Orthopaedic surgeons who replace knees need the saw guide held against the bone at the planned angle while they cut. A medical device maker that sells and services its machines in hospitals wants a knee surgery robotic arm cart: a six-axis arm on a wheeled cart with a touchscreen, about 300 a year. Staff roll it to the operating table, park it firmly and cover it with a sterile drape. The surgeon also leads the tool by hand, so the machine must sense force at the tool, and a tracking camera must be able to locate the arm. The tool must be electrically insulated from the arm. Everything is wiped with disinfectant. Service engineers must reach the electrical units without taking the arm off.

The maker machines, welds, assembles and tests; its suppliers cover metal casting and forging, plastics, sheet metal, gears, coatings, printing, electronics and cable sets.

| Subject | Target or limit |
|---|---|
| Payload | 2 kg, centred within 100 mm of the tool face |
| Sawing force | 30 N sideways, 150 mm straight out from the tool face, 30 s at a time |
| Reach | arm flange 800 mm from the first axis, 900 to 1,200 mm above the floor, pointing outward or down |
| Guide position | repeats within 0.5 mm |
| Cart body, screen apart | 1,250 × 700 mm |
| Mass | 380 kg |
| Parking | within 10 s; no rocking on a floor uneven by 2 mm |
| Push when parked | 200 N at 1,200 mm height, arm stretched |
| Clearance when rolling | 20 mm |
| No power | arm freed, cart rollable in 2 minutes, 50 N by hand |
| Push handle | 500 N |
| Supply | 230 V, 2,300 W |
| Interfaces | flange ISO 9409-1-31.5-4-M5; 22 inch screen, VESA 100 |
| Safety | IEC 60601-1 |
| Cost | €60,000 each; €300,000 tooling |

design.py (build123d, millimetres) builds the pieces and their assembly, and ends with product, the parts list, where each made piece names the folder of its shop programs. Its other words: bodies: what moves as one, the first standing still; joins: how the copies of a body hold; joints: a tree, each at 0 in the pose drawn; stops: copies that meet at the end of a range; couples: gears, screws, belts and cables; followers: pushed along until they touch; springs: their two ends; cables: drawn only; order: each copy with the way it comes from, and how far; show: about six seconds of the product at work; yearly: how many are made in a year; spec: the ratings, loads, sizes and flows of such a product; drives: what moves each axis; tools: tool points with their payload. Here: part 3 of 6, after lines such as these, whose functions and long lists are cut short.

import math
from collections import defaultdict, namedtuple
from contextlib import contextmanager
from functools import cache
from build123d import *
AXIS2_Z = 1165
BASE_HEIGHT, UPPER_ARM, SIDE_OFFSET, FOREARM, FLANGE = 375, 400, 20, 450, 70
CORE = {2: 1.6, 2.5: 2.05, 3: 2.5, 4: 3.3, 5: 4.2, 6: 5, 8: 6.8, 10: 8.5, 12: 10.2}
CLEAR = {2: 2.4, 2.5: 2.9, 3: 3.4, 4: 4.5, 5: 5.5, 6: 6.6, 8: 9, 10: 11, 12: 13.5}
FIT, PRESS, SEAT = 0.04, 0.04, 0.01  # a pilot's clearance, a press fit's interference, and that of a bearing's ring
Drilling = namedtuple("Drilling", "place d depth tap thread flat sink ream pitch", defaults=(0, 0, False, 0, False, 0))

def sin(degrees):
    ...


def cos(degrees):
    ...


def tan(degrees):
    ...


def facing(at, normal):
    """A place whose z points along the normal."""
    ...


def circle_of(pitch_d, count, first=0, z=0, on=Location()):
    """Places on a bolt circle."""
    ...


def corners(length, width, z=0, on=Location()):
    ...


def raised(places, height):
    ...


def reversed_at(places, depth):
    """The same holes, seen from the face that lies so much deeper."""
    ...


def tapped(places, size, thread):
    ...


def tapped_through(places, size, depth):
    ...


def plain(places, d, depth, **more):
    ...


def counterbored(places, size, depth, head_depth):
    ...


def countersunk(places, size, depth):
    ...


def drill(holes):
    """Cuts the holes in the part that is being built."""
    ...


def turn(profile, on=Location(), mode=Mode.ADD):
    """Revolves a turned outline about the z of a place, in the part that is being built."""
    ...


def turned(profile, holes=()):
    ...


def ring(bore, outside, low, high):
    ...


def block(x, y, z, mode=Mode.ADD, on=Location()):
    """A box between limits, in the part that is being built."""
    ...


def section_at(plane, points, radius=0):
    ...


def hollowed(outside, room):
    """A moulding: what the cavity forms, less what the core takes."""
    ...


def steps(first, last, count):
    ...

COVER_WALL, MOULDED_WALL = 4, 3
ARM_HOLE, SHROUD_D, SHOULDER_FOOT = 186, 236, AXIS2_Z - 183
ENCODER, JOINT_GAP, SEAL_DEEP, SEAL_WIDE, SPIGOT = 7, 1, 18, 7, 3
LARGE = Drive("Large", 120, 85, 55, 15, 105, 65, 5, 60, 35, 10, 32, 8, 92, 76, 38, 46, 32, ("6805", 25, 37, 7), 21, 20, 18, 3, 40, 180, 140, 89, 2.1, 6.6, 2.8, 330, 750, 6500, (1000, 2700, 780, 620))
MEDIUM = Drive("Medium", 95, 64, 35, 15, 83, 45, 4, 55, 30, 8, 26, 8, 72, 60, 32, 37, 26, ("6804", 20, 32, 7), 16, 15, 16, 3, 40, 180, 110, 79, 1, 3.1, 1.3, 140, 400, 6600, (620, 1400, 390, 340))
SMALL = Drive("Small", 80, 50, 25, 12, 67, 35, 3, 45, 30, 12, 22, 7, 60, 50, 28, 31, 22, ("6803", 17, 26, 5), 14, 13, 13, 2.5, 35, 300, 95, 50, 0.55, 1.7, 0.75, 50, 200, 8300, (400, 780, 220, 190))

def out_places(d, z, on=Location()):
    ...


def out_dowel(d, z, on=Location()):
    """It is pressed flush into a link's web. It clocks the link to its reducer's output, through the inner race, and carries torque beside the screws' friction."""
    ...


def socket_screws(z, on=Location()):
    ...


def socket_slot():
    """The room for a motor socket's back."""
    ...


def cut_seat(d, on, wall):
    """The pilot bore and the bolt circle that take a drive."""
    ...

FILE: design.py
def socket_room(d):
    """The cored room of the link that closes over a reducer."""
    return [(0, JOINT_GAP - 1), (d.seal - 8, JOINT_GAP - 1), (d.seal - 8, d.out + 2.5, 2), (d.boss + 1, d.out + 2.5), (d.boss, d.out - SPIGOT - 2), (0, d.out - SPIGOT - 2)]


def socket_holes(d, on):
    """The holes of the screws and the dowel, from the reducer's side."""
    return plain(reversed_at(out_places(d, d.out, on), 0), CLEAR[d.screw], d.web + 4) + plain(reversed_at(out_dowel(d, d.out, on), 0), d.screw, d.web + 4, ream=True)


def tube_hole(d, on):
    return plain(reversed_at([on * Pos(0, 0, d.out - SPIGOT)], 0), d.tube + 4, d.web + SPIGOT + 4, ream=True)


def cut_socket(d, on):
    """The seal's seat, the spigot and the face that a link bears on its reducer with."""
    spigot = d.bore - FIT
    turn([(0, 0), (d.seal + 1.6, 0), (d.seal + 1.6, JOINT_GAP), (d.seal, JOINT_GAP + 0.8), (d.seal, SEAL_DEEP), (d.boss + 6, SEAL_DEEP), (d.boss + 6, d.out), (spigot, d.out), (spigot, d.out - SPIGOT + 0.5), (spigot - 1, d.out - SPIGOT), (0, d.out - SPIGOT)], on, Mode.SUBTRACT)
    drill(socket_holes(d, on) + tube_hole(d, on))


# ================================================================ arm: castings and caps
ALONG_Y = Rot(-90, 0, 0)  # z of a turned outline along +y
BARREL_END, SNOUT_END = 105, 100  # the faces that carry the drives of axes 2 and 3, and of axis 4
JOINT_1 = Pos(0, 0, SHOULDER_FOOT - AXIS2_Z) * Rot(180, 0, 0)  # in the shoulder
JOINT_2 = JOINT_3 = Pos(0, BARREL_END, 0) * ALONG_Y  # in the shoulder, in the elbow
JOINT_4 = Pos(0, SIDE_OFFSET, SNOUT_END)  # in the elbow
CAP_SCREW, SCALLOP_D = 4, 12  # the notches round the caps' screws have draft
CAP_SHOULDER, CAP_SCREW_HEAD, CAP_SCREW_LONG = 5, 8, 12  # they are shoulder screws, whose preload does not pass through the plastic
GATE_RELIEF = (10, 1)  # a cap that is gated under its rim has a recess in its seat for the gate's vestige: diameter and depth


def crown(high, reach, first, last, rim=0):
    """Rows (height, inset) along a stretch of an ellipse, between two angles."""
    return [(high * (sin(t) - sin(first)) / (sin(last) - sin(first)), rim + reach * (cos(first) - cos(t)) / (cos(first) - cos(last))) for t in steps(first, last, 6)]


def inner_rows(rows):
    """The rows that lie one wall inside; they reach past the rim."""
    inner = []
    for k, (height, inset) in enumerate(rows):
        way = (Vector(*rows[min(k + 1, len(rows) - 1)]) - Vector(*rows[max(k - 1, 0)])).normalized()
        inner.append((height - MOULDED_WALL * way.Y, inset + MOULDED_WALL * way.X))
    return [(min(inner[0][0], -0.5), inner[0][1]), *inner[1:-1], (rows[-1][0] - MOULDED_WALL, inner[-1][1])]


def scallops(places, wide, floor):
    """A drafted notch from each screw out through a cap's rim."""
    middle, notches = sum((place.position for place in places), Vector()) / len(places), []
    for place in places:
        plane = Plane(place.position, place.position - middle, Plane(place).z_dir)
        with BuildSketch() as low:
            with Locations((20, 0)):
                SlotCenterToCenter(40, wide)
        with BuildSketch() as high:
            with Locations((20, 0)):
                SlotCenterToCenter(40, wide + 8)
        notches.append(loft([plane.offset(floor) * low.sketch, plane.offset(floor + 50) * high.sketch], mode=Mode.PRIVATE))
    return notches


def cap_bodies(section, rows, places):
    """The outside and the room of a cap; section gives its outline at a height and an inset."""
    with BuildPart() as outside:
        loft([section(*row) for row in rows])
        add(scallops(places, SCALLOP_D, MOULDED_WALL), mode=Mode.SUBTRACT)
        drill(plain(raised(places, MOULDED_WALL), CAP_SHOULDER + 0.5, MOULDED_WALL + 1))
    with BuildPart() as room:
        loft([section(*row) for row in inner_rows(rows)])
        add(scallops(places, SCALLOP_D + 4.4, -5), mode=Mode.SUBTRACT)
    return outside.part, room.part


# ---------------------------------------------------------------- base; its z = 0 is axis 2
BASE_D, BASE_WALL, FOOT_WIDE, FOOT_THICK, FOOT_BOLTS = 173, 22, 236, 24, 190
BASE_TOP = SHOULDER_FOOT - AXIS2_Z - JOINT_GAP
PLUG_PLATE_D, PLUG_PLATE_T, PLUG_PLATE_SCREWS = 184, 5, 168
UNDER_FOOT = facing((0, 0, -BASE_HEIGHT), (0, 0, -1))
FOOT_DOWELS = [Pos(0, y * 102, 0) for y in (-1, 1)]
FOOT_SLOT = (10, 8.03, 13)  # the foot takes one dowel in a hole, and the other in a slot that points to it: length, width and depth
SPOT_FACE = FOOT_THICK - 1.5 - BASE_HEIGHT
ARM_EARTH = Pos(-106, -68, SPOT_FACE) * Rot(0, 0, -90)


@cache
def base_outside():
    with BuildPart() as base:
        with BuildSketch(Plane.XY.offset(-BASE_HEIGHT)):
            RectangleRounded(FOOT_WIDE, FOOT_WIDE, 24)
        extrude(amount=FOOT_THICK, taper=2)
        top = FOOT_THICK - BASE_HEIGHT
        turn([(0, top), (BASE_D + 19, top), (BASE_D + 10, top + 2), (BASE_D + 6.5, top + 7), (BASE_D, BASE_TOP), (0, BASE_TOP)])
    return base.part


def base_room():
    """The room under the web, in the coordinates of axis 1's drive."""
    foot, web, wide = BASE_HEIGHT + BASE_TOP + JOINT_GAP, LARGE.out + LARGE.web, BASE_D - 2 * BASE_WALL + 4
    return [(0, web + 2), (wide - 4, web + 2, 8), (wide, foot + 1), (0, foot + 1)]


def base_holes():
    """Seen from below: bolts, the first dowel, and the screws of the connector plate."""
    return (plain(corners(FOOT_BOLTS, FOOT_BOLTS, 0, UNDER_FOOT), CLEAR[12], FOOT_THICK + 1) + plain([FOOT_DOWELS[0] * UNDER_FOOT], 8, 14, ream=True)
            + tapped(circle_of(PLUG_PLATE_SCREWS, 4, 0, -PLUG_PLATE_T, UNDER_FOOT), 4, 13))


def foot_slot():
    with BuildSketch(Plane.XY.offset(-BASE_HEIGHT)) as slot:
        with Locations(FOOT_DOWELS[1]):
            SlotOverall(*FOOT_SLOT[:2], rotation=90)
    return slot.sketch


def base_spot_faces():
    return plain(raised([*corners(FOOT_BOLTS, FOOT_BOLTS, SPOT_FACE), ARM_EARTH], 2.5), 26, 2.5, flat=True)


def base_earth_hole():
    return tapped([ARM_EARTH], 5, 9)


@cache
def make_base():
    with BuildPart() as base:
        add(base_outside())
        extrude(foot_slot(), FOOT_SLOT[2], mode=Mode.SUBTRACT)
        chamfer(base.faces().sort_by(Axis.Z)[0].inner_wires()[0].edges(), 0.5)
        turn(socket_room(LARGE), JOINT_1, Mode.SUBTRACT)
        turn(base_room(), JOINT_1, Mode.SUBTRACT)
        cut_socket(LARGE, JOINT_1)
        turn(ring(0, LARGE.boss + 4, LARGE.out + LARGE.web, LARGE.out + 30), JOINT_1, Mode.SUBTRACT)
        turn(ring(0, PLUG_PLATE_D + 1, -PLUG_PLATE_T, 1), UNDER_FOOT, Mode.SUBTRACT)
        drill(base_spot_faces())
        drill(base_holes() + base_earth_hole())
    return base.part


# ---------------------------------------------------------------- shoulder: a mitred bend whose corner is cut off for the dome
SHOULDER_D = 174
SHOULDER_WALL, LARGE_SEAT = 11, 14
DOME_SEAT = Rot(45, 0, 0) * Pos(0, 0, 8)
DOME, DOME_WINDOW, DOME_RIM = (83, 111, 54), (58, 84), 11  # half axes and height
DOME_SCREWS, DOME_RELIEF = [Pos(x, y) for x, y in ((0, -100), (-69, 34), (69, 34))], Pos(0, DOME[1] - 4.5)

def bend_body(radius, foot, end, cut):
    with BuildPart() as bend:
        with BuildLine() as path:
            Polyline((0, 0, foot), (0, 0, 0), (0, end, 0))
        with BuildSketch(Plane.XY.offset(foot)):
            Circle(radius)
        sweep(path=path.line, transition=Transition.RIGHT)
        split(bisect_by=Plane(DOME_SEAT).offset(cut), keep=Keep.BOTTOM)
    return bend.part


def shoulder_outside(stock=0):
    return bend_body(SHOULDER_D / 2, SHOULDER_FOOT - AXIS2_Z - stock, BARREL_END + stock, stock)


@cache
def shoulder_room():
    with BuildPart() as room:
        add(bend_body(SHOULDER_D / 2 - SHOULDER_WALL, SHOULDER_FOOT - AXIS2_Z + LARGE_SEAT, BARREL_END - LARGE_SEAT, -DOME_RIM))
        with BuildSketch(Plane(DOME_SEAT).offset(-DOME_RIM - 1)):
            Ellipse(*DOME_WINDOW)
        extrude(amount=DOME_RIM + 2)
    return room.part


def dome_holes():
    return tapped([DOME_SEAT * at for at in DOME_SCREWS], CAP_SCREW, 10.5) + plain([DOME_SEAT * DOME_RELIEF], *GATE_RELIEF, flat=True)


@cache
def make_shoulder():
    with BuildPart() as shoulder:
        add(shoulder_outside())
        add(shoulder_room(), mode=Mode.SUBTRACT)
        for joint in (JOINT_1, JOINT_2):
            cut_seat(LARGE, joint, LARGE_SEAT)
        drill(dome_holes())
    return shoulder.part


def dome_section(height, inset):
    with BuildSketch(Plane.XY.offset(height)) as section:
        Ellipse(DOME[0] - inset * DOME[0] / DOME[1], DOME[1] - inset)
    return section.sketch


def dome_bodies():
    return cap_bodies(dome_section, crown(DOME[2], DOME[1] - 9, 28, 86), DOME_SCREWS)


@cache
def make_shoulder_dome():
    return hollowed(*dome_bodies())


# ---------------------------------------------------------------- upper arm
CAP_SEAT_Y, BEAM_Y = 181, (109, 174)
BEAM_WALL = 9
HUB_PARTING = 140  # the arm's flanks lean away from the mould's parting
BEAM = [(0, 84), (70, 76), (150, 69.5), (250, 65), (340, 63.5), (UPPER_ARM, 63.5)]  # z, half width
# Each hub: its drive, z, radius, where its cap is cut flat, the radius of the well under the cap, the cap's height and screws
Hub = namedtuple("Hub", "drive z radius flat well crown screws")
HUBS = (Hub(LARGE, 0, 87, 66, 56, 14, ((0, -69), (-52, 43), (52, 43))), Hub(MEDIUM, UPPER_ARM, 67, -56, 43, 15, ((0, 55), (-39, -39), (39, -39))))


def hub_joint(hub):
    return Pos(0, 0, hub.z) * JOINT_2


def cap_places(hub):
    return [Pos(x, CAP_SEAT_Y, hub.z + z) * ALONG_Y for x, z in hub.screws]


def cap_outline(hub, y, inset):
    """A circle, cut flat toward the beam."""
    way = math.copysign(1, hub.flat)
    with BuildSketch(Plane((0, y, hub.z), x_dir=(way, 0, 0), z_dir=(0, 1, 0))) as outline:
        radius, flat = hub.radius - inset, inset - abs(hub.flat)
        half = math.sqrt(radius**2 - flat**2)
        with BuildLine():
            ThreePointArc((half, flat), (0, radius), (-half, flat))
            Line((-half, flat), (half, flat))
        make_face()
        fillet(outline.vertices(), 0.3 * radius)
    return outline.sketch


def beam_body(wall):
    (inner, outer), bevel = (BEAM_Y[0] + wall, BEAM_Y[1] - wall), 20 - 0.6 * wall
    sections = []
    for z, half in BEAM:
        half -= wall
        side = [(half - bevel * 0.8, inner), (half - 0.5, inner + bevel * 0.6), (half, HUB_PARTING), (half - 0.4, outer - bevel), (half - bevel, outer)]
        with BuildSketch(Plane.XY.offset(z)) as section:
            Polygon(*side, *((-x, y) for x, y in side[::-1]), align=None)
            fillet([v for v in section.vertices() if abs(v.Y - HUB_PARTING) > 1], 9 - wall / 2)
        sections.append(section.sketch)
    return loft(sections, mode=Mode.PRIVATE)


@cache
def upper_arm_outside():
    with BuildPart() as arm:
        add(beam_body(0))
        for hub in HUBS:
            d, crown = 2 * hub.radius, BEAM_Y[1] - BARREL_END - 3
            turn([(0, JOINT_GAP), (d - 1.4, JOINT_GAP), (d, HUB_PARTING - BARREL_END), (d - 1.3, crown), (d - 8, crown + 2.5), (0, crown + 2.5)], hub_joint(hub))
            loft([cap_outline(hub, BEAM_Y[1] - 3, 1), cap_outline(hub, CAP_SEAT_Y, 2.5)])
    return arm.part


@cache
def upper_arm_room():
    """The beam's hollow, the rooms of both reducers, and the harness's way past them to the wells under the caps."""
    with BuildPart() as room:
        add(beam_body(BEAM_WALL))
        block((-100, 100), (100, 200), (HUBS[0].radius - 10, UPPER_ARM - HUBS[1].radius + 2), Mode.INTERSECT)
        for hub in HUBS:
            d, way = hub.drive, math.copysign(1, hub.flat)
            turn(socket_room(d), hub_joint(hub))
            with BuildSketch(Plane.XY.offset(hub.z + way * (d.boss / 2 + 3))):
                with Locations((0, BARREL_END + d.out + d.web / 2 - 4.5)):
                    RectangleRounded(32, d.web + 10, 4)
            extrude(amount=way * 55)
    return room.part


def well_profile(hub):
    return [(0, hub.drive.out + hub.drive.web), (2 * hub.well, hub.drive.out + hub.drive.web), (2 * hub.well, 90), (0, 90)]


UPPER_ARM_EARTH = hub_joint(HUBS[0]) * Pos(-12, 45, LARGE.out + LARGE.web) * Rot(0, 0, 90)  # in the well under the shoulder's cap


def upper_arm_earth_hole():
    return tapped_through([UPPER_ARM_EARTH], 5, LARGE.web - 2.5)


def hub_cap_holes(hub):
    return tapped(cap_places(hub), CAP_SCREW, 10.5)


@cache
def make_upper_arm():
    with BuildPart() as arm:
        add(upper_arm_outside())
        add(upper_arm_room(), mode=Mode.SUBTRACT)
        for hub in HUBS:
            turn(well_profile(hub), hub_joint(hub), Mode.SUBTRACT)
            cut_socket(hub.drive, hub_joint(hub))
            drill(hub_cap_holes(hub))
        drill(upper_arm_earth_hole())
    return arm.part


def hub_cap_bodies(hub):
    rows = crown(hub.crown, 32, 6, 76, 3.5) if hub.drive is LARGE else crown(hub.crown, 18, 8, 62, 3.5)
    return cap_bodies(lambda height, inset: cap_outline(hub, CAP_SEAT_Y + height, inset), rows, cap_places(hub))


@cache
def make_hub_cap(hub):
    return hollowed(*hub_cap_bodies(hub))


# ---------------------------------------------------------------- elbow: z runs along the forearm, +x is its underside
ELBOW_D, SNOUT_D = 133, 106
ELBOW_WALL, MEDIUM_SEAT, SMALL_SEAT = 8, 12, 10
ELBOW_CAP_Y, ELBOW_CAP_HIGH, ELBOW_RIM = -52, 18, 10
# Rows across y: the egg's top and bottom in x, its rear and front in z
ELBOW_ROWS = [(BARREL_END, -66.5, 66.5, -66.5, 66.5), (80, -66.5, 66.5, -67, 66.5), (45, -66, 67, -75, 66), (5, -65, 72, -92, 63), (-28, -63.5, 75, -101, 58), (ELBOW_CAP_Y, -61, 74, -102, 54)]
# Rows along -z of the hump behind axis 3: z, top and bottom in x, both sides in y
HUMP_ROWS = [(15, -56, 30, 30, 86), (-30, -63, 38, 20, 96), (-85, -59, 38, 20, 96), (-118, -50, 35, 24, 93), (-134, -24, 28, 33, 86)]
POD_AT, POD_D, POD_END = (22, 22), 72, 110  # the round pod on the underside: y, z; diameter; x of its end
ELBOW_CAP_SCREWS = [Pos(x, ELBOW_CAP_Y, z) * Rot(90, 0, 0) for x, z in ((0, 41), (-42, -62), (52, -62))]
ELBOW_CAP_RELIEF = Pos(0, ELBOW_CAP_Y, ELBOW_ROWS[-1][3] + 7) * Rot(90, 0, 0)


def egg(y, top, bottom, rear, front, inset=0):
    """Four arcs of ellipses that are widest on the parting, x = 0."""
    middle, points = (rear + front) / 2 - (front - rear - bottom + top) / 3, []
    for angle in steps(0, 360, 16)[:-1]:
        across, along = (bottom - inset if sin(angle) > 0 else -top - inset), (front - middle - inset if cos(angle) > 0 else middle - rear - inset)
        points.append(Vector(across * sin(angle), y, middle + along * cos(angle)))
    return Face(Wire([Edge.make_spline(points, periodic=True, parameters=list(range(17)))]))


def hump_section(z, top, bottom, near, far, inset):
    top, bottom, near, far = top + inset, bottom - inset, near + inset, far - inset
    with BuildSketch(Plane.XY.offset(z)) as section:
        Polygon((top, near + 3), (0, near), (bottom, near + 2), (bottom, far - 2), (0, far), (top, far - 3), align=None)
        fillet([v for v in section.vertices() if abs(v.X) > 1], 17 - inset)
    return section.sketch


def elbow_body(wall):
    rows = ELBOW_ROWS if not wall else [(BARREL_END - MEDIUM_SEAT, *ELBOW_ROWS[0][1:]), *ELBOW_ROWS[1:-1], (ELBOW_CAP_Y + ELBOW_RIM, *ELBOW_ROWS[-1][1:])]
    with BuildPart() as elbow:
        loft([egg(*row, wall) for row in rows])
        end, d = -SMALL_SEAT * bool(wall), SNOUT_D - 2 * wall
        turn([(0, end), (d, end), (d + 1, -22), (d + 5, -42), (d + 12, -70), (d + 6, -95), (0, -95)], JOINT_4)
        loft([hump_section(z + wall * (k == len(HUMP_ROWS) - 1), *row, wall) for k, (z, *row) in enumerate(HUMP_ROWS)])
        for side in (-1, 1):
            split(bisect_by=Plane((0, 0, HUMP_ROWS[-1][0] + wall + 0.1), z_dir=(side * tan(2), 0, 1)))
        with BuildPart(mode=Mode.PRIVATE) as pod:
            turn([(0, 30), (POD_D + 5 - 2 * wall, 30), (POD_D - 2 * wall, POD_END - wall), (0, POD_END - wall)], Pos(0, *POD_AT) * Rot(0, 90, 0))
            fillet(pod.edges().sort_by(Axis.X)[-1], 13 - wall)
        add(pod.part)
    return elbow.part


@cache
def elbow_outside():
    return elbow_body(0)


def elbow_window(y):
    return egg(y, *ELBOW_ROWS[-1][1:], 20)


@cache
def elbow_room():
    with BuildPart() as room:
        add(elbow_body(ELBOW_WALL))
        extrude(elbow_window(ELBOW_CAP_Y - 1), ELBOW_RIM + 3, dir=(0, 1, 0))
    return room.part


def elbow_cap_holes():
    return tapped(ELBOW_CAP_SCREWS, CAP_SCREW, 12) + plain([ELBOW_CAP_RELIEF], *GATE_RELIEF, flat=True)


@cache
def make_elbow():
    with BuildPart() as elbow:
        add(elbow_outside())
        add(elbow_room(), mode=Mode.SUBTRACT)
        cut_seat(MEDIUM, JOINT_3, MEDIUM_SEAT)
        cut_seat(SMALL, JOINT_4, SMALL_SEAT)
        drill(elbow_cap_holes())
    return elbow.part


def elbow_cap_bodies():
    return cap_bodies(lambda height, inset: egg(ELBOW_CAP_Y - height, *ELBOW_ROWS[-1][1:], inset), crown(ELBOW_CAP_HIGH, 21, 8, 62, 2.5), ELBOW_CAP_SCREWS)


@cache
def make_elbow_cap():
    return hollowed(*elbow_cap_bodies())


# ---------------------------------------------------------------- forearm: round at the elbow, faceted toward the wrist; z = 0 is axis 3
FOREARM_ROUND = [(SNOUT_END + JOINT_GAP, 53), (165, 53), (225, 54.5), (280, 60), (340, 64), (410, 65)]  # z, radius
FACETS = [(90, 54.6, 54.6, 60, 60), (410, 53, 52, 58.5, 50)]  # z, and from the axis: side, top, upper bevel, lower bevel
FOREARM_WALL, FOREARM_END_WALL, WEB_FILLETS = 3.8, 10, (2.4, 5)  # the web that carries the forearm at axis 4 blends into its boss and into the wall; 63 N m tilt it 0.33 mrad, at 27 MPa
WRIST_TILT, WRIST_SEAM = 15, 70  # the motors lean down into the forearm, square to the seam
FORK = Rot(0, 180 - WRIST_TILT, 0)  # from the wrist's centre: z runs back along the worms, x up
FORK_ON_FOREARM = Pos(0, 0, FOREARM) * FORK
BELLY = Pos(53, 0, 205) * Rot(0, 90 - 5, 0)  # the plane of the underside, z pointing out and x to the elbow
BELLY_COVER, BELLY_WINDOW = 7, (-88, 116, 40)  # its thickness; the window's middle, length and width
PAD_Z, PAD_WIDE, PAD_HIGH, PAD_SEAT = (262, 352), 44, (18, 4), -51  # its rear and its front, and its height at each
SPINE, SPINE_R = [(190, -52), (262, -57.5), (275, -51.5)], 36  # z and x of the rounded ridge that runs out behind the pad
SPINE_BOSS = facing((-57.5, 0, 228), (-1, 0, 0))  # a screw closes the hole by which the arm is tested for leaks
WORM_HIGH, WORM_SIDE, WRIST_MOTOR_D = 37.25, 31, 35
WRIST_MOTOR_GAP = 1.25  # the core leaves this much round the motors, in the end wall and along the side walls
FORK_SCREWS_TOP, FORK_SCREWS_LOW = [(63, y * 29) for y in (-1, 1)], [(1, y * 17) for y in (-1, 1)]
FORK_DOWEL = (8, 32)
BELLY_SEAT = BELLY * Pos(0, 0, -BELLY_COVER)
BELLY_SCREWS = [BELLY_SEAT * Pos(x, y) for x, y in ((-17, 0), (-163, -32), (-163, 32))]
PAD_SCREWS = [facing((PAD_SEAT, y, z), (-1, 0, 0)) for y, z in ((0, 343), (-14, 272), (14, 272))]
PAD_WINDOW, PAD_WINDOW_D = facing((PAD_SEAT, 0, 303), (-1, 0, 0)), 32


def facet_section(z, side, top, upper, lower, wall):
    side, top, upper, lower, bottom = side - wall, top - wall, (upper - wall) * math.sqrt(2), (lower - wall) * math.sqrt(2), 58
    half = [(-top, upper - top), (side - 0.7 - upper, side - 0.7), (0, side), (lower - side + 0.5, side - 0.5), (bottom, lower - bottom)]
    return section_at(Plane.XY.offset(z), [*half, *((x, -y) for x, y in half[::-1])])


def forearm_body(wall, first):
    with BuildPart() as body:
        with BuildSketch(Plane.XZ):
            with BuildLine():
                edge = Spline([(radius - wall, z) for z, radius in FOREARM_ROUND], tangents=[(0, 1), (0, 1)])
                Polyline(edge @ 1, (0, FOREARM_ROUND[-1][0]), (0, FOREARM_ROUND[0][0]), edge @ 0)
            make_face()
        revolve(axis=Axis.Z)
        loft([facet_section(*row, wall) for row in FACETS], ruled=True, mode=Mode.INTERSECT)
        block((-80, 80), (-80, 80), (0, first), Mode.SUBTRACT)
    return body.part


def forearm_outside(stock=0):
    with BuildPart() as forearm:
        add(forearm_body(0, 50))
        loft([Face(Wire.make_circle(SPINE_R, Plane((x + SPINE_R, 0, z)))) for z, x in SPINE], ruled=True)
        turn([(0, -6), (24, -6), (12, 0), (0, 0)], SPINE_BOSS)
        split(bisect_by=Plane(FORK_ON_FOREARM).offset(WRIST_SEAM - stock))
        block((-300, -stock), (-80, 80), (stock, 50), Mode.SUBTRACT, BELLY_SEAT)
    return forearm.part


def motor_window(lugs=True):
    """Both wrist motors and their lugs pass through the forearm's end wall."""
    with BuildSketch(Plane(FORK_ON_FOREARM).offset(WRIST_SEAM - 1)) as window:
        with Locations((WORM_HIGH, 0)):
            SlotCenterToCenter(2 * WORM_SIDE, WRIST_MOTOR_D + 2 * WRIST_MOTOR_GAP, rotation=90)
            if lugs:
                RectangleRounded(47, 43, 6)
    return window.sketch


def belly_window(lift):
    middle, long, wide = BELLY_WINDOW
    with BuildSketch(Plane(BELLY_SEAT).offset(lift)) as window:
        with Locations((middle, 0)):
            RectangleRounded(long, wide, 12)
    return window.sketch


@cache
def forearm_room():
    with BuildPart() as room:
        add(forearm_body(FOREARM_WALL + 0.2, SNOUT_END + SMALL.out + SMALL.web))
        fillet(room.faces().sort_by(Axis.Z)[0].edges(), WEB_FILLETS[1])
        for stretch, wall in (((-300, -62), 9), ((-62, -28), 6), ((-28, 12), 9)):  # the belly is thinner under the wrist motors' ends
            block(stretch, (-80, 80), (-wall, 50), Mode.SUBTRACT, BELLY_SEAT)
        for _, y in FORK_SCREWS_LOW:
            block((-180, -125), (y - 5, y + 5), (-12, 1), on=BELLY_SEAT)
        split(bisect_by=Plane(FORK_ON_FOREARM).offset(WRIST_SEAM + FOREARM_END_WALL))
        block((PAD_SEAT - 10, PAD_SEAT + 9), (-21, 21), (PAD_Z[0], 400), Mode.SUBTRACT)
        extrude(motor_window(), FOREARM_END_WALL + 8)
        extrude(motor_window(lugs=False), MOTOR_FLANGE + WRIST_MOTOR_LONG - WRIST_MOTOR_CAP + 3)
        extrude(belly_window(-12), 13)
    return room.part


@cache
def forearm_mouth():
    """The cored room over the reducer of axis 4."""
    with BuildPart() as room:
        turn(socket_room(SMALL), Pos(0, 0, SNOUT_END))
        fillet(room.faces().sort_by(Axis.Z)[-1].inner_wires()[0].edges(), WEB_FILLETS[0])
    return room.part


def seam_places(points, depth=0):
    """Places on the seam, looking at the forearm from the wrist."""
    return reversed_at([FORK_ON_FOREARM * Pos(x, y, WRIST_SEAM + depth) for x, y in points], 0)


def forearm_seam_holes():
    return tapped_through(seam_places(FORK_SCREWS_TOP), 4, FOREARM_END_WALL) + plain(seam_places(FORK_SCREWS_LOW), CLEAR[4], FOREARM_END_WALL + 1) + plain(seam_places([FORK_DOWEL]), 4, FOREARM_END_WALL + 1, ream=True)


def belly_holes():
    return tapped_through(BELLY_SCREWS, 3, 9)


def pad_holes():
    return tapped_through(PAD_SCREWS, 3, 9)


def spine_hole():
    return tapped_through([SPINE_BOSS], 4, 8)


def forearm_sinks():
    """The output screws of axis 4, and the holes in the end wall that the lower ones are reached through."""
    access = [at for at in out_places(SMALL, FOREARM - 58) if at.position.X > 0]
    return plain(access, 7.5, 24) + countersunk(out_places(SMALL, SNOUT_END + SMALL.out + SMALL.web), SMALL.screw, SMALL.web + 1)


@cache
def make_forearm():
    joint = Pos(0, 0, SNOUT_END)
    with BuildPart() as forearm:
        add(forearm_outside())
        add(forearm_room(), mode=Mode.SUBTRACT)
        add(forearm_mouth(), mode=Mode.SUBTRACT)
        cut_socket(SMALL, joint)
        block((PAD_SEAT - 10, PAD_SEAT), (-40, 40), (PAD_Z[0] - 1, PAD_Z[1] + 1), Mode.SUBTRACT)
        turn(ring(0, PAD_WINDOW_D, -10, 1), PAD_WINDOW, Mode.SUBTRACT)
        drill(forearm_seam_holes() + belly_holes() + pad_holes() + spine_hole() + forearm_sinks())
    return forearm.part


@cache
def make_belly_cover():
    with BuildPart() as cover:
        add(forearm_body(0, 50))
        split(bisect_by=Plane(FORK_ON_FOREARM).offset(WRIST_SEAM + 0.5))
        block((-300, -0.6), (-80, 80), (0, BELLY_COVER), Mode.INTERSECT, BELLY_SEAT)
        extrude(belly_window(-1), 4.5, mode=Mode.SUBTRACT)
        with BuildSketch(Plane(BELLY_SEAT).offset(BELLY_COVER - 3.5)):
            for at in BELLY_SCREWS[1:]:
                x, y, _ = (BELLY_SEAT.inverse() * at).position
                with Locations((x, 1.25 * y)):
                    SlotCenterToCenter(abs(y) / 2, 8, rotation=90)  # the front screws' notches are open to the sides
        extrude(amount=4, mode=Mode.SUBTRACT)
        drill(counterbored(raised(BELLY_SCREWS, BELLY_COVER), 3, BELLY_COVER + 1, 3.5))
    return cover.part


PAD_SLOPE = math.degrees(math.atan((PAD_HIGH[0] - PAD_HIGH[1]) / (PAD_Z[1] - PAD_Z[0])))
PAD_FACE = Pos(PAD_SEAT - PAD_HIGH[0], 0, PAD_Z[0]) * Rot(0, PAD_SLOPE - 90, 0)  # z out of the sloped face, x toward the wrist
SOCKET_LEAN, SOCKET_BOSS, PAD_LID = 20, 3.6, 2.2
SOCKETS = [PAD_FACE * Pos(x, y, SOCKET_BOSS) * Rot(0, SOCKET_LEAN, 0) for x, y in ((56, -9.5), (56, 9.5), (29, 0))]  # the sensor's plug, a spare socket, a capped M12


@cache
def make_connector_pad():
    """A wedge with a leaning boss for each socket."""
    rear, front = PAD_Z
    half = [(PAD_WIDE / 2 - 4, rear), (PAD_WIDE / 2, rear + 5), (PAD_WIDE / 2, front - 24), (9, front)]
    outline = section_at(Plane.YZ.offset(PAD_SEAT), [*half, *((-y, z) for y, z in half[::-1])], 4)
    with BuildPart() as seam:
        block((-10, 110), (-30, 30), (-PAD_LID - 0.8, -PAD_LID), on=PAD_FACE)
        extrude(offset(outline, -0.6, mode=Mode.PRIVATE), -30, dir=(1, 0, 0), mode=Mode.SUBTRACT)
    with BuildPart() as pad:
        extrude(outline, -30, dir=(1, 0, 0))
        split(bisect_by=Plane(PAD_FACE), keep=Keep.BOTTOM)
        add(seam.part, mode=Mode.SUBTRACT)
        for place in SOCKETS:
            turn([(0, -7.5), (22, -7.5), (18, 0), (0, 0)], place)
        block((PAD_SEAT - 4, PAD_SEAT + 1), (-17, 17), (rear + 20, front - 30), Mode.SUBTRACT)
        drill(plain(SOCKETS, 12.5, 22, flat=True) + plain(raised(PAD_SCREWS, 20), 6.5, 17, flat=True) + plain(raised(PAD_SCREWS, 4), CLEAR[3], 5))
    return pad.part


# ================================================================ wrist: two worm drives in the fork's cheeks, and a bevel pair for axis 6
CHEEK_R, CHEEK_Y, SLOT_Y, SLOT_R = 46, 50, 21, 35
CHEEK_SEAT = 37 - SEAT  # for a 6706 or a 6805 bearing
# Each wheel stands between two bearings: the 6706 on a lip in the cheek, and the 6805 on a shim in the cover, ground for a light preload
LIP_BORE, LIP_Y, COVER_SHIM = 35, 22.5, 0.5
CHEEK_WALL_Y, WHEEL_POCKET, COVER_SEAT, COVER_D, COVER_THICK, COVER_PINS = 26, 68, 70, 83, 2.5, 54
WORM_MODULE, WHEEL_TEETH, WORM_D, WORM_BORE = 1.25, 50, 12, 15.5
WORM_LEAD = math.pi * WORM_MODULE
WORM_THREAD, WORM_TIP, WORM_BEARING = (-8, 12), (-19, -14), 50  # along the worm, from the wheel's axis
WORM_SHIM = 0.5  # under the bearing at the worm's tip; chosen so that both bearings are preloaded when the threaded sleeve clamps the rear one
# The worms are duplex: each 0.5 that the setting shims shift one along its axis takes 0.01 of play out, also after wear. 0.01 is 0.1 at the tool's end
SETTING_SHIM, WORM_PLAY, BEVEL_PLAY = 1.5, 0.01, 0.01
# A threaded sleeve, M22 x 1, takes each worm's thrust into the fork; the motor only turns the worm
SLEEVE_THREAD, SLEEVE_PITCH, SLEEVE_Z, MOTOR_SPIGOT = 22, 1, (WORM_BEARING + 5 + SETTING_SHIM, 60, 67), (27, 2.5)  # the sleeve's nose, and both ends of its thread; the seat's diameter and depth
FORK_THREAD_END, SHAFT_FLAT = 58, 2.5
# A flange centres each motor, and holds it off the fork. Through one of its holes an M4 set screw in the worm is drawn on the shaft's flat with 2 N m: it holds 3 N m without play, against 0.8 at most
MOTOR_FLANGE, MOTOR_FLANGE_D, MOTOR_PILOT, KEY_HOLES, WORM_FLAT = 10, 32, 23, (54, 126), 153  # the last two are angles about the worm
MOTOR_FACE, WORM_SET_SCREW, WORM_HUB = WRIST_SEAM + MOTOR_FLANGE, WRIST_SEAM + 3.5, 11.8
WHEEL_Y, COVER_BEARING_Y, BODY_Y = (26.5, 35.5), (37, 44), 20
RIM_PILOT, RIM_FLANGE, RIM_SCREWS = 36, 53, 44  # the steel centre that a wheel's bronze rim is screwed to
BEVEL_MODULE, BEVEL_TEETH, BEVEL_FACE, BEVEL_SHIM = 1.25, (24, 16), 6, 0.5  # a ground shim behind each bevel sets their mesh
# The limits are what teeth and shafts may carry in running; at a standstill those of axis 6 bear 20 N m from outside. The efficiency is that of a greased worm at low speed
WRIST_TORQUE, WRIST_PEAK, WORM_EFFICIENCY, WRIST_LIMITS, WRIST_MOTOR_LONG = 0.3, 0.9, 0.5, (20, 6), 122
NECK = [(30, -35), (54, -17), (57, 8), (74, WRIST_SEAM + 8), (-17, WRIST_SEAM + 8), (-38, 24), (-30, 0)]  # the fork seen along axis 5
FORK_FACETS = [(350, 54, *FACETS[1][2:]), (520, 43, 52, 63, 50)]  # as the forearm's; the upper bevels and the neck's front stand out far enough to keep a cast wall over the worms' tip bearings
SLOT = [(-60, -60), (90, -60), (90, 44), (30, 38), (18, SLOT_R), (3.5, SLOT_R), (-28, 84), (-60, 84)]
MOTOR_LUGS = [(x * 17, -15) for x in (-1, 1)]  # from a motor's axis; both lie toward the middle
FILLER, FILLER_BOSS, FILLER_SEAT = Pos(46, 0, 15), 46, 43  # the grease plug, whose hole opens into the worm's bore
FORK_HOLLOW = [(45, -70), (45, 44), (53, 53), (80, 53), (80, -70)]  # y and z: each flank steps in, from the band at the seam to the field round the cheek
FORK_SCOOP, FORK_SCOOP_LONG, FORK_SCOOP_R = (38, 41.2, 409), 60, 8  # a shallow scoop in each lower bevel: its middle, as the forearm counts
NOSE_END, ROLL_BEARINGS = 61, (27, 55)


def cheek_place(side):
    """z runs out along axis 5."""
    return Rot(-90 * side, 0, 0)


def worm_place(side):
    return Pos(WORM_HIGH, side * WORM_SIDE, 0)


def lug_places(side):
    return [worm_place(side) * Pos(x, side * y, WRIST_SEAM) for x, y in MOTOR_LUGS]


@cache
def fork_scoop():
    with BuildPart() as scoop:
        with BuildSketch(Plane.XZ):
            with BuildLine():
                arc = ThreePointArc((0, -FORK_SCOOP_LONG / 2), (FORK_SCOOP_R, 0), (0, FORK_SCOOP_LONG / 2))
                Line(arc @ 1, arc @ 0)
            make_face()
        revolve(axis=Axis.Z)
    return scoop.part


def fork_outside(stock=0):
    with BuildPart() as fork:
        for way in (-1, 1):
            with BuildSketch(Plane.XZ) as outline:
                Polygon(*NECK, align=None)
                fillet([v for v in outline.vertices() if v.X > 50 and v.Y < 20], 18)
            extrude(amount=way * 53, taper=1.1)
        add(FORK_ON_FOREARM.inverse() * loft([facet_section(z, side, top + 20, upper, lower, 0) for z, side, top, upper, lower in FORK_FACETS], ruled=True, mode=Mode.PRIVATE), mode=Mode.INTERSECT)
        split(bisect_by=Plane.XY.offset(WRIST_SEAM + stock), keep=Keep.BOTTOM)
        for side in (-1, 1):
            extrude(section_at(Plane.YZ, [(side * y, z) for y, z in FORK_HOLLOW], 8), 100, both=True, mode=Mode.SUBTRACT)
            x, y, z = FORK_SCOOP
            add(FORK_ON_FOREARM.inverse() * Pos(x, side * y, z) * fork_scoop(), mode=Mode.SUBTRACT)
        turn([(0, -CHEEK_Y), (COVER_D + 2, -CHEEK_Y), (2 * CHEEK_R - 1.8, -CHEEK_Y + 5), (2 * CHEEK_R, 0), (2 * CHEEK_R - 1.8, CHEEK_Y - 5), (COVER_D + 2, CHEEK_Y), (0, CHEEK_Y)], cheek_place(1))
        for side in (-1, 1):
            turn([(0, WORM_SIDE), (19, WORM_SIDE), (17, FILLER_BOSS), (0, FILLER_BOSS)], FILLER * cheek_place(side))
    return fork.part


def fork_slot():
    return extrude(section_at(Plane.XZ, SLOT, 12), SLOT_Y, both=True, mode=Mode.PRIVATE)


def cheek_profile():
    return [(0, SLOT_Y - 1), (LIP_BORE, SLOT_Y - 1), (LIP_BORE, LIP_Y), (CHEEK_SEAT, LIP_Y), (CHEEK_SEAT, CHEEK_WALL_Y - 0.4), (CHEEK_SEAT + 0.8, CHEEK_WALL_Y), (WHEEL_POCKET, CHEEK_WALL_Y), (WHEEL_POCKET, COVER_BEARING_Y[1]), (COVER_SEAT, COVER_BEARING_Y[1]), (COVER_SEAT, CHEEK_Y - 0.5), (COVER_SEAT + 1, CHEEK_Y), (2 * CHEEK_R, CHEEK_Y), (2 * CHEEK_R, 60), (0, 60)]


def fork_seam_holes():
    worms, at = worm_mouths(), lambda points: [Pos(x, y, WRIST_SEAM) for x, y in points]
    return (plain(worms, WORM_BORE, WRIST_SEAM - WORM_TIP[1], flat=True) + plain(worms, 15 + SEAT, WRIST_SEAM - WORM_TIP[0] + WORM_SHIM, flat=True, ream=True)
            + tapped(lug_places(-1) + lug_places(1), 3, 8) + tapped(at(FORK_SCREWS_LOW), 4, 12) + plain(at([FORK_DOWEL]), 4, 9, ream=True) + plain(at(FORK_SCREWS_TOP), CLEAR[4], 22))


def worm_mouths():
    return [worm_place(side) * Pos(0, 0, WRIST_SEAM) for side in (-1, 1)]


def worm_seats():
    """The seat of the worm's rear bearing is also the core of the sleeve's thread."""
    return plain(worm_mouths(), 21 + SEAT, WRIST_SEAM - WORM_BEARING + SETTING_SHIM, flat=True)


def motor_seats():
    return plain(worm_mouths(), *MOTOR_SPIGOT, flat=True)


def sleeve_threads():
    return plain(worm_mouths(), SLEEVE_THREAD, WRIST_SEAM - FORK_THREAD_END, flat=True)


def fork_recesses():
    return plain([facing((x, y, 5), (0, 0, -1)) for x, y in FORK_SCREWS_TOP], 9, WRIST_SEAM - 16 - 5, flat=True)


def filler_place(side):
    return FILLER * cheek_place(side) * Pos(0, 0, FILLER_SEAT)


def filler_holes(side):
    return plain(raised([filler_place(side)], CHEEK_Y - FILLER_SEAT), 13, CHEEK_Y - FILLER_SEAT, flat=True) + [Drilling(filler_place(side), CORE[6], FILLER_SEAT - WORM_SIDE + 1, 6, 6)]


@cache
def make_fork():
    with BuildPart() as fork:
        add(fork_outside())
        add(fork_slot(), mode=Mode.SUBTRACT)
        for side in (-1, 1):
            turn(cheek_profile(), cheek_place(side), Mode.SUBTRACT)
        for holes in (worm_seats(), sleeve_threads(), motor_seats(), fork_seam_holes(), fork_recesses(), filler_holes(-1), filler_holes(1)):
            drill(holes)
    return fork.part


def wrist_cover_profile():
    """the cover is pressed in, and its two holes are tapped for a puller"""
    (low, high), top, seat = COVER_BEARING_Y, CHEEK_Y + COVER_THICK, COVER_SEAT + 2 * PRESS + SEAT
    return [(0, top), (COVER_D, top, 0.6), (COVER_D, CHEEK_Y), (seat, CHEEK_Y), (seat, high + 0.5, 0.5), (46, high + 0.5), (46, low, 0.5), (CHEEK_SEAT, low, 0.4), (CHEEK_SEAT, high + COVER_SHIM), (34, high + COVER_SHIM), (34, high + 1.5), (0, high + 1.5)]


def wrist_cover_holes():
    return tapped(circle_of(COVER_PINS, 2, 90, CHEEK_Y + COVER_THICK), 4, 4)


@cache
def make_wrist_cover():
    return turned(wrist_cover_profile(), wrist_cover_holes())


def wheel_profile(axis):
    high, end, journal = WHEEL_Y[1], COVER_BEARING_Y[1], 25 + SEAT
    outer = [(30 + SEAT, BODY_Y + 0.5 * (axis == 6), 0.3), (30 + SEAT, WHEEL_SHOULDER), (32, WHEEL_SHOULDER), (32, WHEEL_FLANGE), (RIM_FLANGE, WHEEL_FLANGE, 0.3), (RIM_FLANGE, WORM_SIDE, 0.3), (RIM_PILOT - FIT / 2, WORM_SIDE),
             (RIM_PILOT - FIT / 2, high, 0.5), (28, high), (28, COVER_BEARING_Y[0]), (journal, COVER_BEARING_Y[0]), (journal, end, 0.4), (0, end)]
    if axis == 5:
        return [(0, BODY_Y - 1.4), (25 - FIT, BODY_Y - 1.4, 0.3), (25 - FIT, BODY_Y), *outer]
    return [(0, BEVEL_SEAT[0]), (10 - 0.03, BEVEL_SEAT[0], 0.4), (10 - 0.03, BEVEL_SEAT[1]), (journal, BEVEL_SEAT[1], 0.3), (journal, BODY_Y), (27, BODY_Y), (27, BODY_Y + 0.5), *outer]


BEVEL_SEAT = 8, BODY_Y - 4.2
WHEEL_SHOULDER, WHEEL_FLANGE = LIP_Y + 4, LIP_Y + 4.5


def hub_places(z):
    """The screws between axis 5's wheel and the wrist body, then their dowel, looking at the wheel."""
    return reversed_at([Pos(7.5 * cos(angle), 7.5 * sin(angle), z) for angle in (90, -30, 210, -90)], 0)


def rim_places(z):
    """Four screws, then the dowel."""
    return circle_of(RIM_SCREWS, 4, 45, z) + [Pos(RIM_SCREWS / 2, 0, z)]


def wheel_holes(axis):
    (*screws, dowel), (*hub_screws, hub_dowel), thick = rim_places(WORM_SIDE), hub_places(BODY_Y - 1.4), WORM_SIDE - WHEEL_FLANGE
    return tapped_through(screws, 3, thick) + plain([dowel], 3, thick + 1.5, ream=True) + (tapped(hub_screws, 4, 10) + plain([hub_dowel], 3, 7, ream=True)) * (axis == 5)


@cache
def make_wheel(axis):
    with BuildPart() as wheel:
        turn(wheel_profile(axis))
        drill(wheel_holes(axis))
        if axis == 6:
            block((4, 6), (-6, 6), (7, BEVEL_SEAT[1]), Mode.SUBTRACT)
    return wheel.part


WORM_TOP, WORM_ROOT, WORM_END = WORM_D + 2 * WORM_MODULE, WORM_D - 2.5 * WORM_MODULE, MOTOR_FACE - 2.5
WORM_GAP = WORM_LEAD / 2 + WORM_PLAY - 2.5 * WORM_MODULE * tan(20)  # the groove's width at its root
HOB_R, THROAT_R, WHEEL_R = WORM_TOP / 2 + 0.25, WORM_D / 2 - 0.85 * WORM_MODULE, WORM_MODULE * WHEEL_TEETH / 2


def hobbed_angle(radius, h, side):
    """How far round a tooth gap reaches at a radius, h off the wheel's middle: as far as any point of the worm's flank that rolls through it."""
    angles = []
    for u in steps(WORM_HIGH - radius, math.sqrt(HOB_R**2 - h**2), 60):
        flank = side * WORM_LEAD * math.atan2(h, u) / math.tau + WORM_LEAD / 4 - (math.hypot(u, h) - WORM_D / 2) * tan(20)
        across = math.sqrt(max(radius**2 - (WORM_HIGH - u) ** 2, 0))
        angles += [math.asin(y / radius) + (flank - y) / WHEEL_R for y in (-across, across)]
    return side * math.degrees(max(angles))


def tooth_gap(h):
    root, top = WORM_HIGH - math.sqrt(HOB_R**2 - h**2), WHEEL_R + 2 * WORM_MODULE
    radii = [root + (top - root) * t * t for t in steps(0, 1, 10)]
    left, right = ([Vector(r, 0, WORM_SIDE + h).rotate(Axis.Z, hobbed_angle(r, h, side)) for r in radii] for side in (-1, 1))
    flanks = [Edge.make_spline(points, parameters=list(range(len(radii)))) for points in (left, right[::-1])]
    return Wire([flanks[0], Edge.make_line(left[-1], right[-1]), flanks[1], Edge.make_line(right[0], left[0])])


def rim_holes():
    *screws, dowel = rim_places(WHEEL_Y[1])
    return countersunk(screws, 3, 6) + plain([dowel], 3, 6)


@cache
def make_wheel_rim():
    """Its throat wraps the worm, which bears on a line across each tooth."""
    (low, high), recess = WHEEL_Y, RIM_FLANGE + 0.4
    gap = Solid.make_loft([tooth_gap(h) for h in steps(low - WORM_SIDE - 0.1, high - WORM_SIDE + 0.1, 6)])
    with BuildPart() as rim:
        turn([(recess, low), (2 * WHEEL_R + 3, low), (2 * WHEEL_R + 3, high), (RIM_PILOT, high), (RIM_PILOT, WORM_SIDE, 0.4), (recess, WORM_SIDE)])
        with Locations((0, 0, WORM_SIDE)):
            Torus(WORM_HIGH, THROAT_R, mode=Mode.SUBTRACT)
        add([Rot(0, 0, (k + 0.5) * 360 / WHEEL_TEETH) * gap for k in range(WHEEL_TEETH)], mode=Mode.SUBTRACT)
        drill(rim_holes())
    return rim.part


def worm_profile():
    (low, high), (tip, neck) = WORM_THREAD, (WORM_TIP[0], WORM_TIP[1] + SETTING_SHIM)
    shank, small, large = WORM_ROOT - 0.4, 6 - SEAT / 2, 12 + SEAT
    return [(0, tip), (small, tip, 0.3), (small, neck), (shank, neck), (shank, low), (WORM_TOP, low), (WORM_TOP, high), (shank, high), (shank, WORM_BEARING - 3), (14, WORM_BEARING - 3), (14, WORM_BEARING), (large, WORM_BEARING), (large, WORM_BEARING + 5.5), (WORM_HUB, WORM_BEARING + 6), (WORM_HUB, WORM_END, 0.4), (0, WORM_END)]


def worm_bore():
    """It takes the motor's shaft."""
    with BuildSketch(Plane.XY.offset(WORM_END).rotated((0, 0, WORM_FLAT))) as bore:
        Circle(3 + SEAT / 2)
        with Locations((SHAFT_FLAT + SEAT / 2, 0)):
            Rectangle(2, 6, align=(Align.MIN, Align.CENTER), mode=Mode.SUBTRACT)
    return bore.sketch


def over_flat(radius):
    """A place on the set screw's axis."""
    return Rot(0, 0, WORM_FLAT) * facing((radius, 0, WORM_SET_SCREW), (1, 0, 0))


def worm_holes():
    return [Drilling(over_flat(WORM_HUB / 2), CORE[4], 4, 4, 4)]


@cache
def make_worm():
    (low, high), rise = WORM_THREAD, (WORM_TOP + 1 - WORM_ROOT) / 2 * tan(20)
    groove = Face(Wire.make_polygon([(d / 2, 0, z) for d, z in ((WORM_ROOT, -WORM_GAP / 2), (WORM_TOP + 1, -WORM_GAP / 2 - rise), (WORM_TOP + 1, WORM_GAP / 2 + rise), (WORM_ROOT, WORM_GAP / 2))]))
    one_turn = sweep(groove, Edge.make_helix(WORM_LEAD, WORM_LEAD, WORM_D / 2), is_frenet=True, mode=Mode.PRIVATE)
    with BuildPart() as worm:
        turn(worm_profile())
        for k in range(math.floor(low / WORM_LEAD) - 1, math.ceil(high / WORM_LEAD) + 1):
            add(Pos(0, 0, k * WORM_LEAD) * one_turn, mode=Mode.SUBTRACT)
        extrude(worm_bore(), -14, mode=Mode.SUBTRACT)
        drill(worm_holes())
    return worm.part


def bearing_sleeve_profile():
    """Its nose clamps the rear bearing's outer ring between the setting shims."""
    nose, first, last = SLEEVE_Z
    return [(18.5, nose), (20.6, nose, 0.2), (20.6, first), (SLEEVE_THREAD, first + 0.7), (SLEEVE_THREAD, last), (13, last), (13, nose + 1.5), (18.5, nose + 1.5)]


def bearing_sleeve_holes():
    return plain(circle_of(17, 4, 0, SLEEVE_Z[2]), 2, 3)  # for a pin wrench


@cache
def make_bearing_sleeve():
    return turned(bearing_sleeve_profile(), bearing_sleeve_holes())

def motor_flange_outline():
    """A ring, and a bar under the motor's lugs."""
    x, y = MOTOR_LUGS[1]
    with BuildSketch() as outline:
        Circle(MOTOR_FLANGE_D / 2)
        with Locations((0, y)):
            RectangleRounded(2 * x + 8, 8, 3)
        fillet([v for v in outline.vertices() if y < v.Y < 0 and abs(v.X) < MOTOR_FLANGE_D / 2 - 1], 3)
    return outline.sketch


def motor_flange_holes():
    return plain([Pos(x, y, MOTOR_FLANGE) for x, y in MOTOR_LUGS], CLEAR[3], MOTOR_FLANGE + 1)


def key_holes():
    return plain([Rot(0, 0, angle) * facing((MOTOR_FLANGE_D / 2, 0, MOTOR_FACE - WORM_SET_SCREW), (1, 0, 0)) for angle in KEY_HOLES], 5, 6)


@cache
def make_motor_flange():
    """The motor bears on z = 0, and the spigot points to the fork."""
    spigot, top = MOTOR_SPIGOT[0] - FIT / 2, MOTOR_FLANGE + 2
    with BuildPart() as flange:
        extrude(motor_flange_outline(), MOTOR_FLANGE)
        turn([(0, MOTOR_FLANGE), (spigot, MOTOR_FLANGE), (spigot, top, 0.4), (0, top)])
        turn([(0, 0), (MOTOR_PILOT + 0.8, 0), (MOTOR_PILOT, 0.4), (MOTOR_PILOT, top), (0, top)], mode=Mode.SUBTRACT)
        drill(motor_flange_holes() + key_holes())
    return flange.part


WRIST_SOCKET, WRIST_MOTOR_CAP = Pos(0, 0, WRIST_MOTOR_LONG) * Rot(0, 0, 90), 16  # the end cap is the motor's connection box


def wrist_motor_holes():
    return tapped(socket_screws(0, WRIST_SOCKET), 3, 8)


@cache
def make_wrist_motor():
    """Its face is at z = 0; the lugs lie toward -y."""
    with BuildPart() as motor:
        spigot, cap = MOTOR_PILOT - FIT / 2, WRIST_MOTOR_LONG - WRIST_MOTOR_CAP
        turn([(6.2, -2), (spigot, -2, 0.4), (spigot, 0), (WRIST_MOTOR_D, 0), (WRIST_MOTOR_D, 80), (33, 80), (33, 82), (WRIST_MOTOR_D, 82), (WRIST_MOTOR_D, cap), (32, cap),
              (32, WRIST_MOTOR_LONG, 1), (0, WRIST_MOTOR_LONG), (0, 60), (10.2, 60), (10.2, 10), (6.2, 10)])
        extrude(WRIST_SOCKET * socket_slot(), -WRIST_MOTOR_CAP, mode=Mode.SUBTRACT)
        with BuildSketch():
            for x, y in MOTOR_LUGS:
                with Locations((x * 0.85, y * 0.85)):
                    SlotCenterToCenter(7, 8, rotation=math.degrees(math.atan2(y, x)))
        extrude(amount=4)
        drill(plain([Pos(x, y, 4) for x, y in MOTOR_LUGS], CLEAR[3], 5) + wrist_motor_holes())
    return motor.part


@cache
def make_wrist_motor_shaft():
    """Its shoulders stand between the motor's own bearings."""
    with BuildPart() as shaft:
        turn([(0, -16), (6, -16, 0.3), (6, 10.05), (10, 10.05), (10, 59.95), (0, 59.95)])
        block((SHAFT_FLAT, 4), (-4, 4), (-17, -2), Mode.SUBTRACT)
    return shaft.part


def bevel_flank(teeth, cone, reach, rise):
    """A point of the flank at a tooth's heel, so many modules over the pitch cone: the involute of the back cone's spur gear."""
    pitch = BEVEL_MODULE * teeth / 2 / cos(cone)
    r, base = pitch + rise * BEVEL_MODULE, pitch * cos(20)
    unwound = lambda at: math.sqrt(max(at / base, 1) ** 2 - 1) - math.acos(min(base / at, 1))
    half = (math.pi * BEVEL_MODULE - BEVEL_PLAY) / (4 * pitch) + unwound(pitch) - unwound(r)
    point = Vector(r * cos(cone), 0, reach * cos(cone) - rise * BEVEL_MODULE * sin(cone)).rotate(Axis.Z, math.degrees(half) / cos(cone))
    return point * (reach / point.dot(Vector(sin(cone), 0, cos(cone))))


def bevel(teeth, mate, bore, back, hub, phase):
    """A straight bevel gear whose cones meet at the origin; its bore has a flat."""
    cone = math.degrees(math.atan(teeth / mate))
    reach = BEVEL_MODULE * math.hypot(teeth, mate) / 2
    toe = 1 - BEVEL_FACE / reach
    on_back = lambda rise: Vector(reach * sin(cone) + rise * cos(cone), 0, reach * cos(cone) - rise * sin(cone))
    flank, sections = [bevel_flank(teeth, cone, reach, rise) for rise in (-1.5, -0.55, -0.2, 0.2, 0.6, 0.95)], []
    for share in (toe + 0.002, 0.998):
        left, right = ([Vector(p.X, side * p.Y, p.Z) * share for p in flank] for side in (-1, 1))
        sections.append(Wire([Edge.make_line(*left[:2]), Edge.make_spline(left[1:]), Edge.make_line(left[-1], right[-1]), Edge.make_spline(right[:0:-1]), Edge.make_line(right[1], right[0]), Edge.make_line(right[0], left[0])]))
    tooth = Solid.make_loft(sections, ruled=True)
    root, under = on_back(-1.25 * BEVEL_MODULE), on_back(-2.6 * BEVEL_MODULE)
    with BuildPart() as gear:
        turn([(0, root.Z * toe), (2 * root.X * toe, root.Z * toe), (2 * root.X, root.Z), (2 * under.X, under.Z), (hub, under.Z), (hub, back), (0, back)])
        add([Rot(0, 0, (k + phase) * 360 / teeth) * tooth for k in range(teeth)])
        with BuildSketch():
            Circle(bore / 2)
            with Locations((bore / 2 - 1 + FIT / 2, 0)):
                Rectangle(4, bore, align=(Align.MIN, Align.CENTER), mode=Mode.SUBTRACT)
        extrude(amount=40, mode=Mode.SUBTRACT)
    return gear.part


PINION_HUB, PINION_TOE = 19.5, 10.59  # the hub is as wide as the inner ring that it clamps


@cache
def make_bevel_wheel():
    return bevel(*BEVEL_TEETH, 10, BEVEL_SEAT[1] - BEVEL_SHIM, 20, 0)


@cache
def make_bevel_pinion():
    return bevel(*BEVEL_TEETH[::-1], 8, ROLL_BEARINGS[0] - BEVEL_SHIM, PINION_HUB, 0.5)


BODY_D, BODY_REAR, BODY_SEAT = 56, -26, 32 - SEAT


def wrist_body_profile():
    (rear, front), seat = ROLL_BEARINGS, 26 - SEAT
    return [(27, BODY_REAR, 0.5), (38, BODY_REAR), (BODY_D, -16), (BODY_D, 16), (2 * BODY_Y, 26), (2 * BODY_Y, NOSE_END, 0.5), (seat, NOSE_END, 0.4), (seat, front), (23.5, front), (23.5, rear + 5), (seat, rear + 5), (seat, rear - 1), (27, rear - 1.5)]


def body_holes():
    """Seen from the right cheek: the screws and the dowel of axis 5's wheel."""
    *screws, dowel = [cheek_place(1) * place for place in hub_places(14.5)]
    return plain(screws, CLEAR[4], 6) + plain([dowel], 3, 6, ream=True)


@cache
def make_wrist_body():
    with BuildPart() as body:
        turn(wrist_body_profile())
        block((-40, 40), (-BODY_Y, BODY_Y), (-40, 70), Mode.INTERSECT)
        turn([(0, 5), (BODY_SEAT, 5), (BODY_SEAT, BODY_Y - 0.4), (BODY_SEAT + 0.8, BODY_Y), (0, BODY_Y)], cheek_place(-1), Mode.SUBTRACT)
        turn(ring(0, 23, 0, 14.5), cheek_place(1), Mode.SUBTRACT)
        turn(ring(0, 25, BODY_Y - 1.5, BODY_Y), cheek_place(1), Mode.SUBTRACT)
        drill(body_holes())
    return body.part


def body_cap_profile():
    return [(0, BODY_REAR), (27 + 1.5 * PRESS, BODY_REAR), (27 + 1.5 * PRESS, BODY_REAR + 5, 0.4), (24, BODY_REAR + 5), (24, BODY_REAR + 1.5), (0, BODY_REAR + 1.5)]


@cache
def make_body_cap():
    return turned(body_cap_profile())


FLANGE_DOWEL = Pos(15.75, 0)  # ISO 9409-1: on the screws' circle


def flange_profile():
    """ISO 9409-1-31.5-4-M5. Its end screw clamps pinion, shim, both inner rings and their spacer to its shoulder; the outer rings stand on the body's two shoulders."""
    rear, front = ROLL_BEARINGS
    return [(0, PINION_TOE + 0.5), (8 - 0.03, PINION_TOE + 0.5, 0.3), (8 - 0.03, rear + 0.2), (17 + SEAT, rear + 0.2, 0.3), (17 + SEAT, front + 5), (PINION_HUB, front + 5), (PINION_HUB, NOSE_END + 0.5), (40, NOSE_END + 0.5, 0.3), (40, FLANGE, 0.4), (20, FLANGE, 0.4), (20, FLANGE - 4), (0, FLANGE - 4)]


def flange_places(z):
    return circle_of(31.5, 4, 45, z)


def flange_holes():
    return tapped_through(flange_places(FLANGE), 5, FLANGE - NOSE_END) + plain(raised([FLANGE_DOWEL], FLANGE), 5, 6, ream=True) + tapped([facing((0, 0, PINION_TOE + 0.5), (0, 0, -1))], 3, 9)


@cache
def make_flange():
    with BuildPart() as flange:
        turn(flange_profile())
        block((3, 5), (-5, 5), (10, ROLL_BEARINGS[0] + 0.2), Mode.SUBTRACT)
        drill(flange_holes())
    return flange.part


# ================================================================ force sensor and tool; z = 0 is the wrist's centre
SENSOR_D, ADAPTER_Z, SENSOR_Z, INSULATOR_END = 75, (78, 85), (107, 112), 131
SENSOR_BORE, SENSOR_HUB, SENSOR_SCREWS, TOOL_SCREWS = 58, 34, 66.5, 50  # the sensor's inside
ADAPTER_SLOT = (6, 5.03, 6)  # the pilot centres the adapter, and the flange's dowel clocks it in a radial slot: length, width and depth
SENSOR_PILOT, SENSOR_DOWEL, INTERFACE_DOWEL = 40, 150, 330  # a pilot and a dowel on each side locate the insulator; the dowels' angles on the screws' circle
INSERT_D, INSERT_Z, WASHER_SEAT = 7, 121, 118.7  # the insulator's flanged steel inserts, and the washers of its own screws
THUMB_SCREWS, TOOL_PINS = 48, ((4, 20), (5, 200))  # their circle; diameter and angle of two pins that fit one way round only
# A thumb screw's 6 of thread come to rest in a room of 7, half in the interface and half in the tool's base, so they never stand in two threads at once
THUMB_THREAD, THUMB_ROOM = (-9.5, -15.5), 3.5
PIN_PLAY, PIN_SLOT = 0.03, 8  # the tool slips over the small pin with a hole, and over the large one with a radial slot
INTERFACE_FLOOR, INTERFACE_END, SCALLOP = 141, 168, (42, 13)
TOOL_BASE, STEM_WIDE, STEM_THICK, TOOL_END, TOOL_BAR = 147, 12, 10, 330, 108
STAR_Z, STAR_ARMS = 245, ((-32, -56), (-30, 34), (52, 14))  # its middle on the stem; x and z of each cluster from there
FRAME_ARMS = ([(0, -48), (-30, -54)], [(0, 34), (-52, 34), (-52, 24)], [(0, 8), (48, 10), (66, 30), (73, 23)])  # middle lines, from the star's middle
FRAME_ARM_WIDE, BAR_GROOVE = 8, (36, 4, 0.6)
CABLE_BLOCK = Rot(0, 0, 180) * Pos(SENSOR_D / 2 - 1, 0, 96)


def adapter_profile():
    return [(0, FLANGE - 3), (20 - FIT, FLANGE - 3, 0.4), (20 - FIT, FLANGE), (42, FLANGE, 0.5), (42, ADAPTER_Z[0] - 2), (46, ADAPTER_Z[0]), (SENSOR_D, ADAPTER_Z[0], 1.5), (SENSOR_D, ADAPTER_Z[1]), (SENSOR_BORE - FIT, ADAPTER_Z[1]), (SENSOR_BORE - FIT, ADAPTER_Z[1] + 1.5, 0.4), (0, ADAPTER_Z[1] + 1.5)]


def sensor_screw_places(z):
    return circle_of(SENSOR_SCREWS, 6, 30, z)


def adapter_holes():
    return counterbored(flange_places(ADAPTER_Z[1] + 1.5), 5, 18, 7.5) + tapped_through(sensor_screw_places(ADAPTER_Z[1]), 3, 7)


def adapter_slot():
    with BuildSketch(Plane.XY.offset(FLANGE)) as slot:
        with Locations(FLANGE_DOWEL):
            SlotOverall(*ADAPTER_SLOT[:2])
    return slot.sketch


@cache
def make_adapter():
    with BuildPart() as adapter:
        turn(adapter_profile())
        drill(adapter_holes())
        extrude(adapter_slot(), ADAPTER_SLOT[2], mode=Mode.SUBTRACT)
    return adapter.part


def sensor_body_holes():
    return counterbored(sensor_screw_places(SENSOR_Z[0] - 0.5), 3, 23, 3.2)


@cache
def make_sensor_body():
    """An outer ring and a hub, joined by three gauged beams."""
    low, high = ADAPTER_Z[1], SENSOR_Z[0]
    with BuildPart() as body:
        turn(ring(SENSOR_BORE, SENSOR_D, low, high - 0.5))
        turn(ring(0, SENSOR_HUB, low + 11, high))
        for k in range(3):
            spoke = Rot(0, 0, 120 * k)
            block((SENSOR_HUB / 2 - 1, SENSOR_BORE / 2 + 1), (-2.5, 2.5), (low + 12, low + 18), on=spoke)
            block((SENSOR_D / 2 - 6, 40), (-10, 10), (low + 6, low + 19), Mode.SUBTRACT, spoke)
            turn(ring(0, 3, low + 4, low + 12), spoke * Pos(-10, 0, 0))
        with BuildSketch(Plane(CABLE_BLOCK * Rot(90, 0, 0))):
            Polygon((-1, -11), (15, -11), (19, -4), (19, 11), (-1, 11), align=None)
        extrude(amount=9, both=True)
        drill(sensor_body_holes() + plain([CABLE_BLOCK * facing((5, y * 9, z), (0, y, 0)) for y in (-1, 1) for z in (-6, 6)], 5, 1, flat=True))
    return body.part


@cache
def make_sensor_board():
    low = ADAPTER_Z[1] + 9.4
    with BuildPart() as board:
        with BuildSketch(Plane.XY.offset(low)):
            Circle(21)
            with PolarLocations(21, 3):
                RectangleRounded(8, 10, 2)
            with PolarLocations(10, 3, 60):
                Circle(1.6, mode=Mode.SUBTRACT)
        extrude(amount=1.6)
        block((-2, 2), (-6, 6), (low - 3, low))
    return board.part


def tool_screw_places(z, first):
    return circle_of(TOOL_SCREWS, 3, first, z)


def tool_dowel(z, angle):
    return circle_of(TOOL_SCREWS, 1, angle, z)


def sensor_plate_holes():
    return tapped_through(tool_screw_places(SENSOR_Z[1], 60), 4, 5)
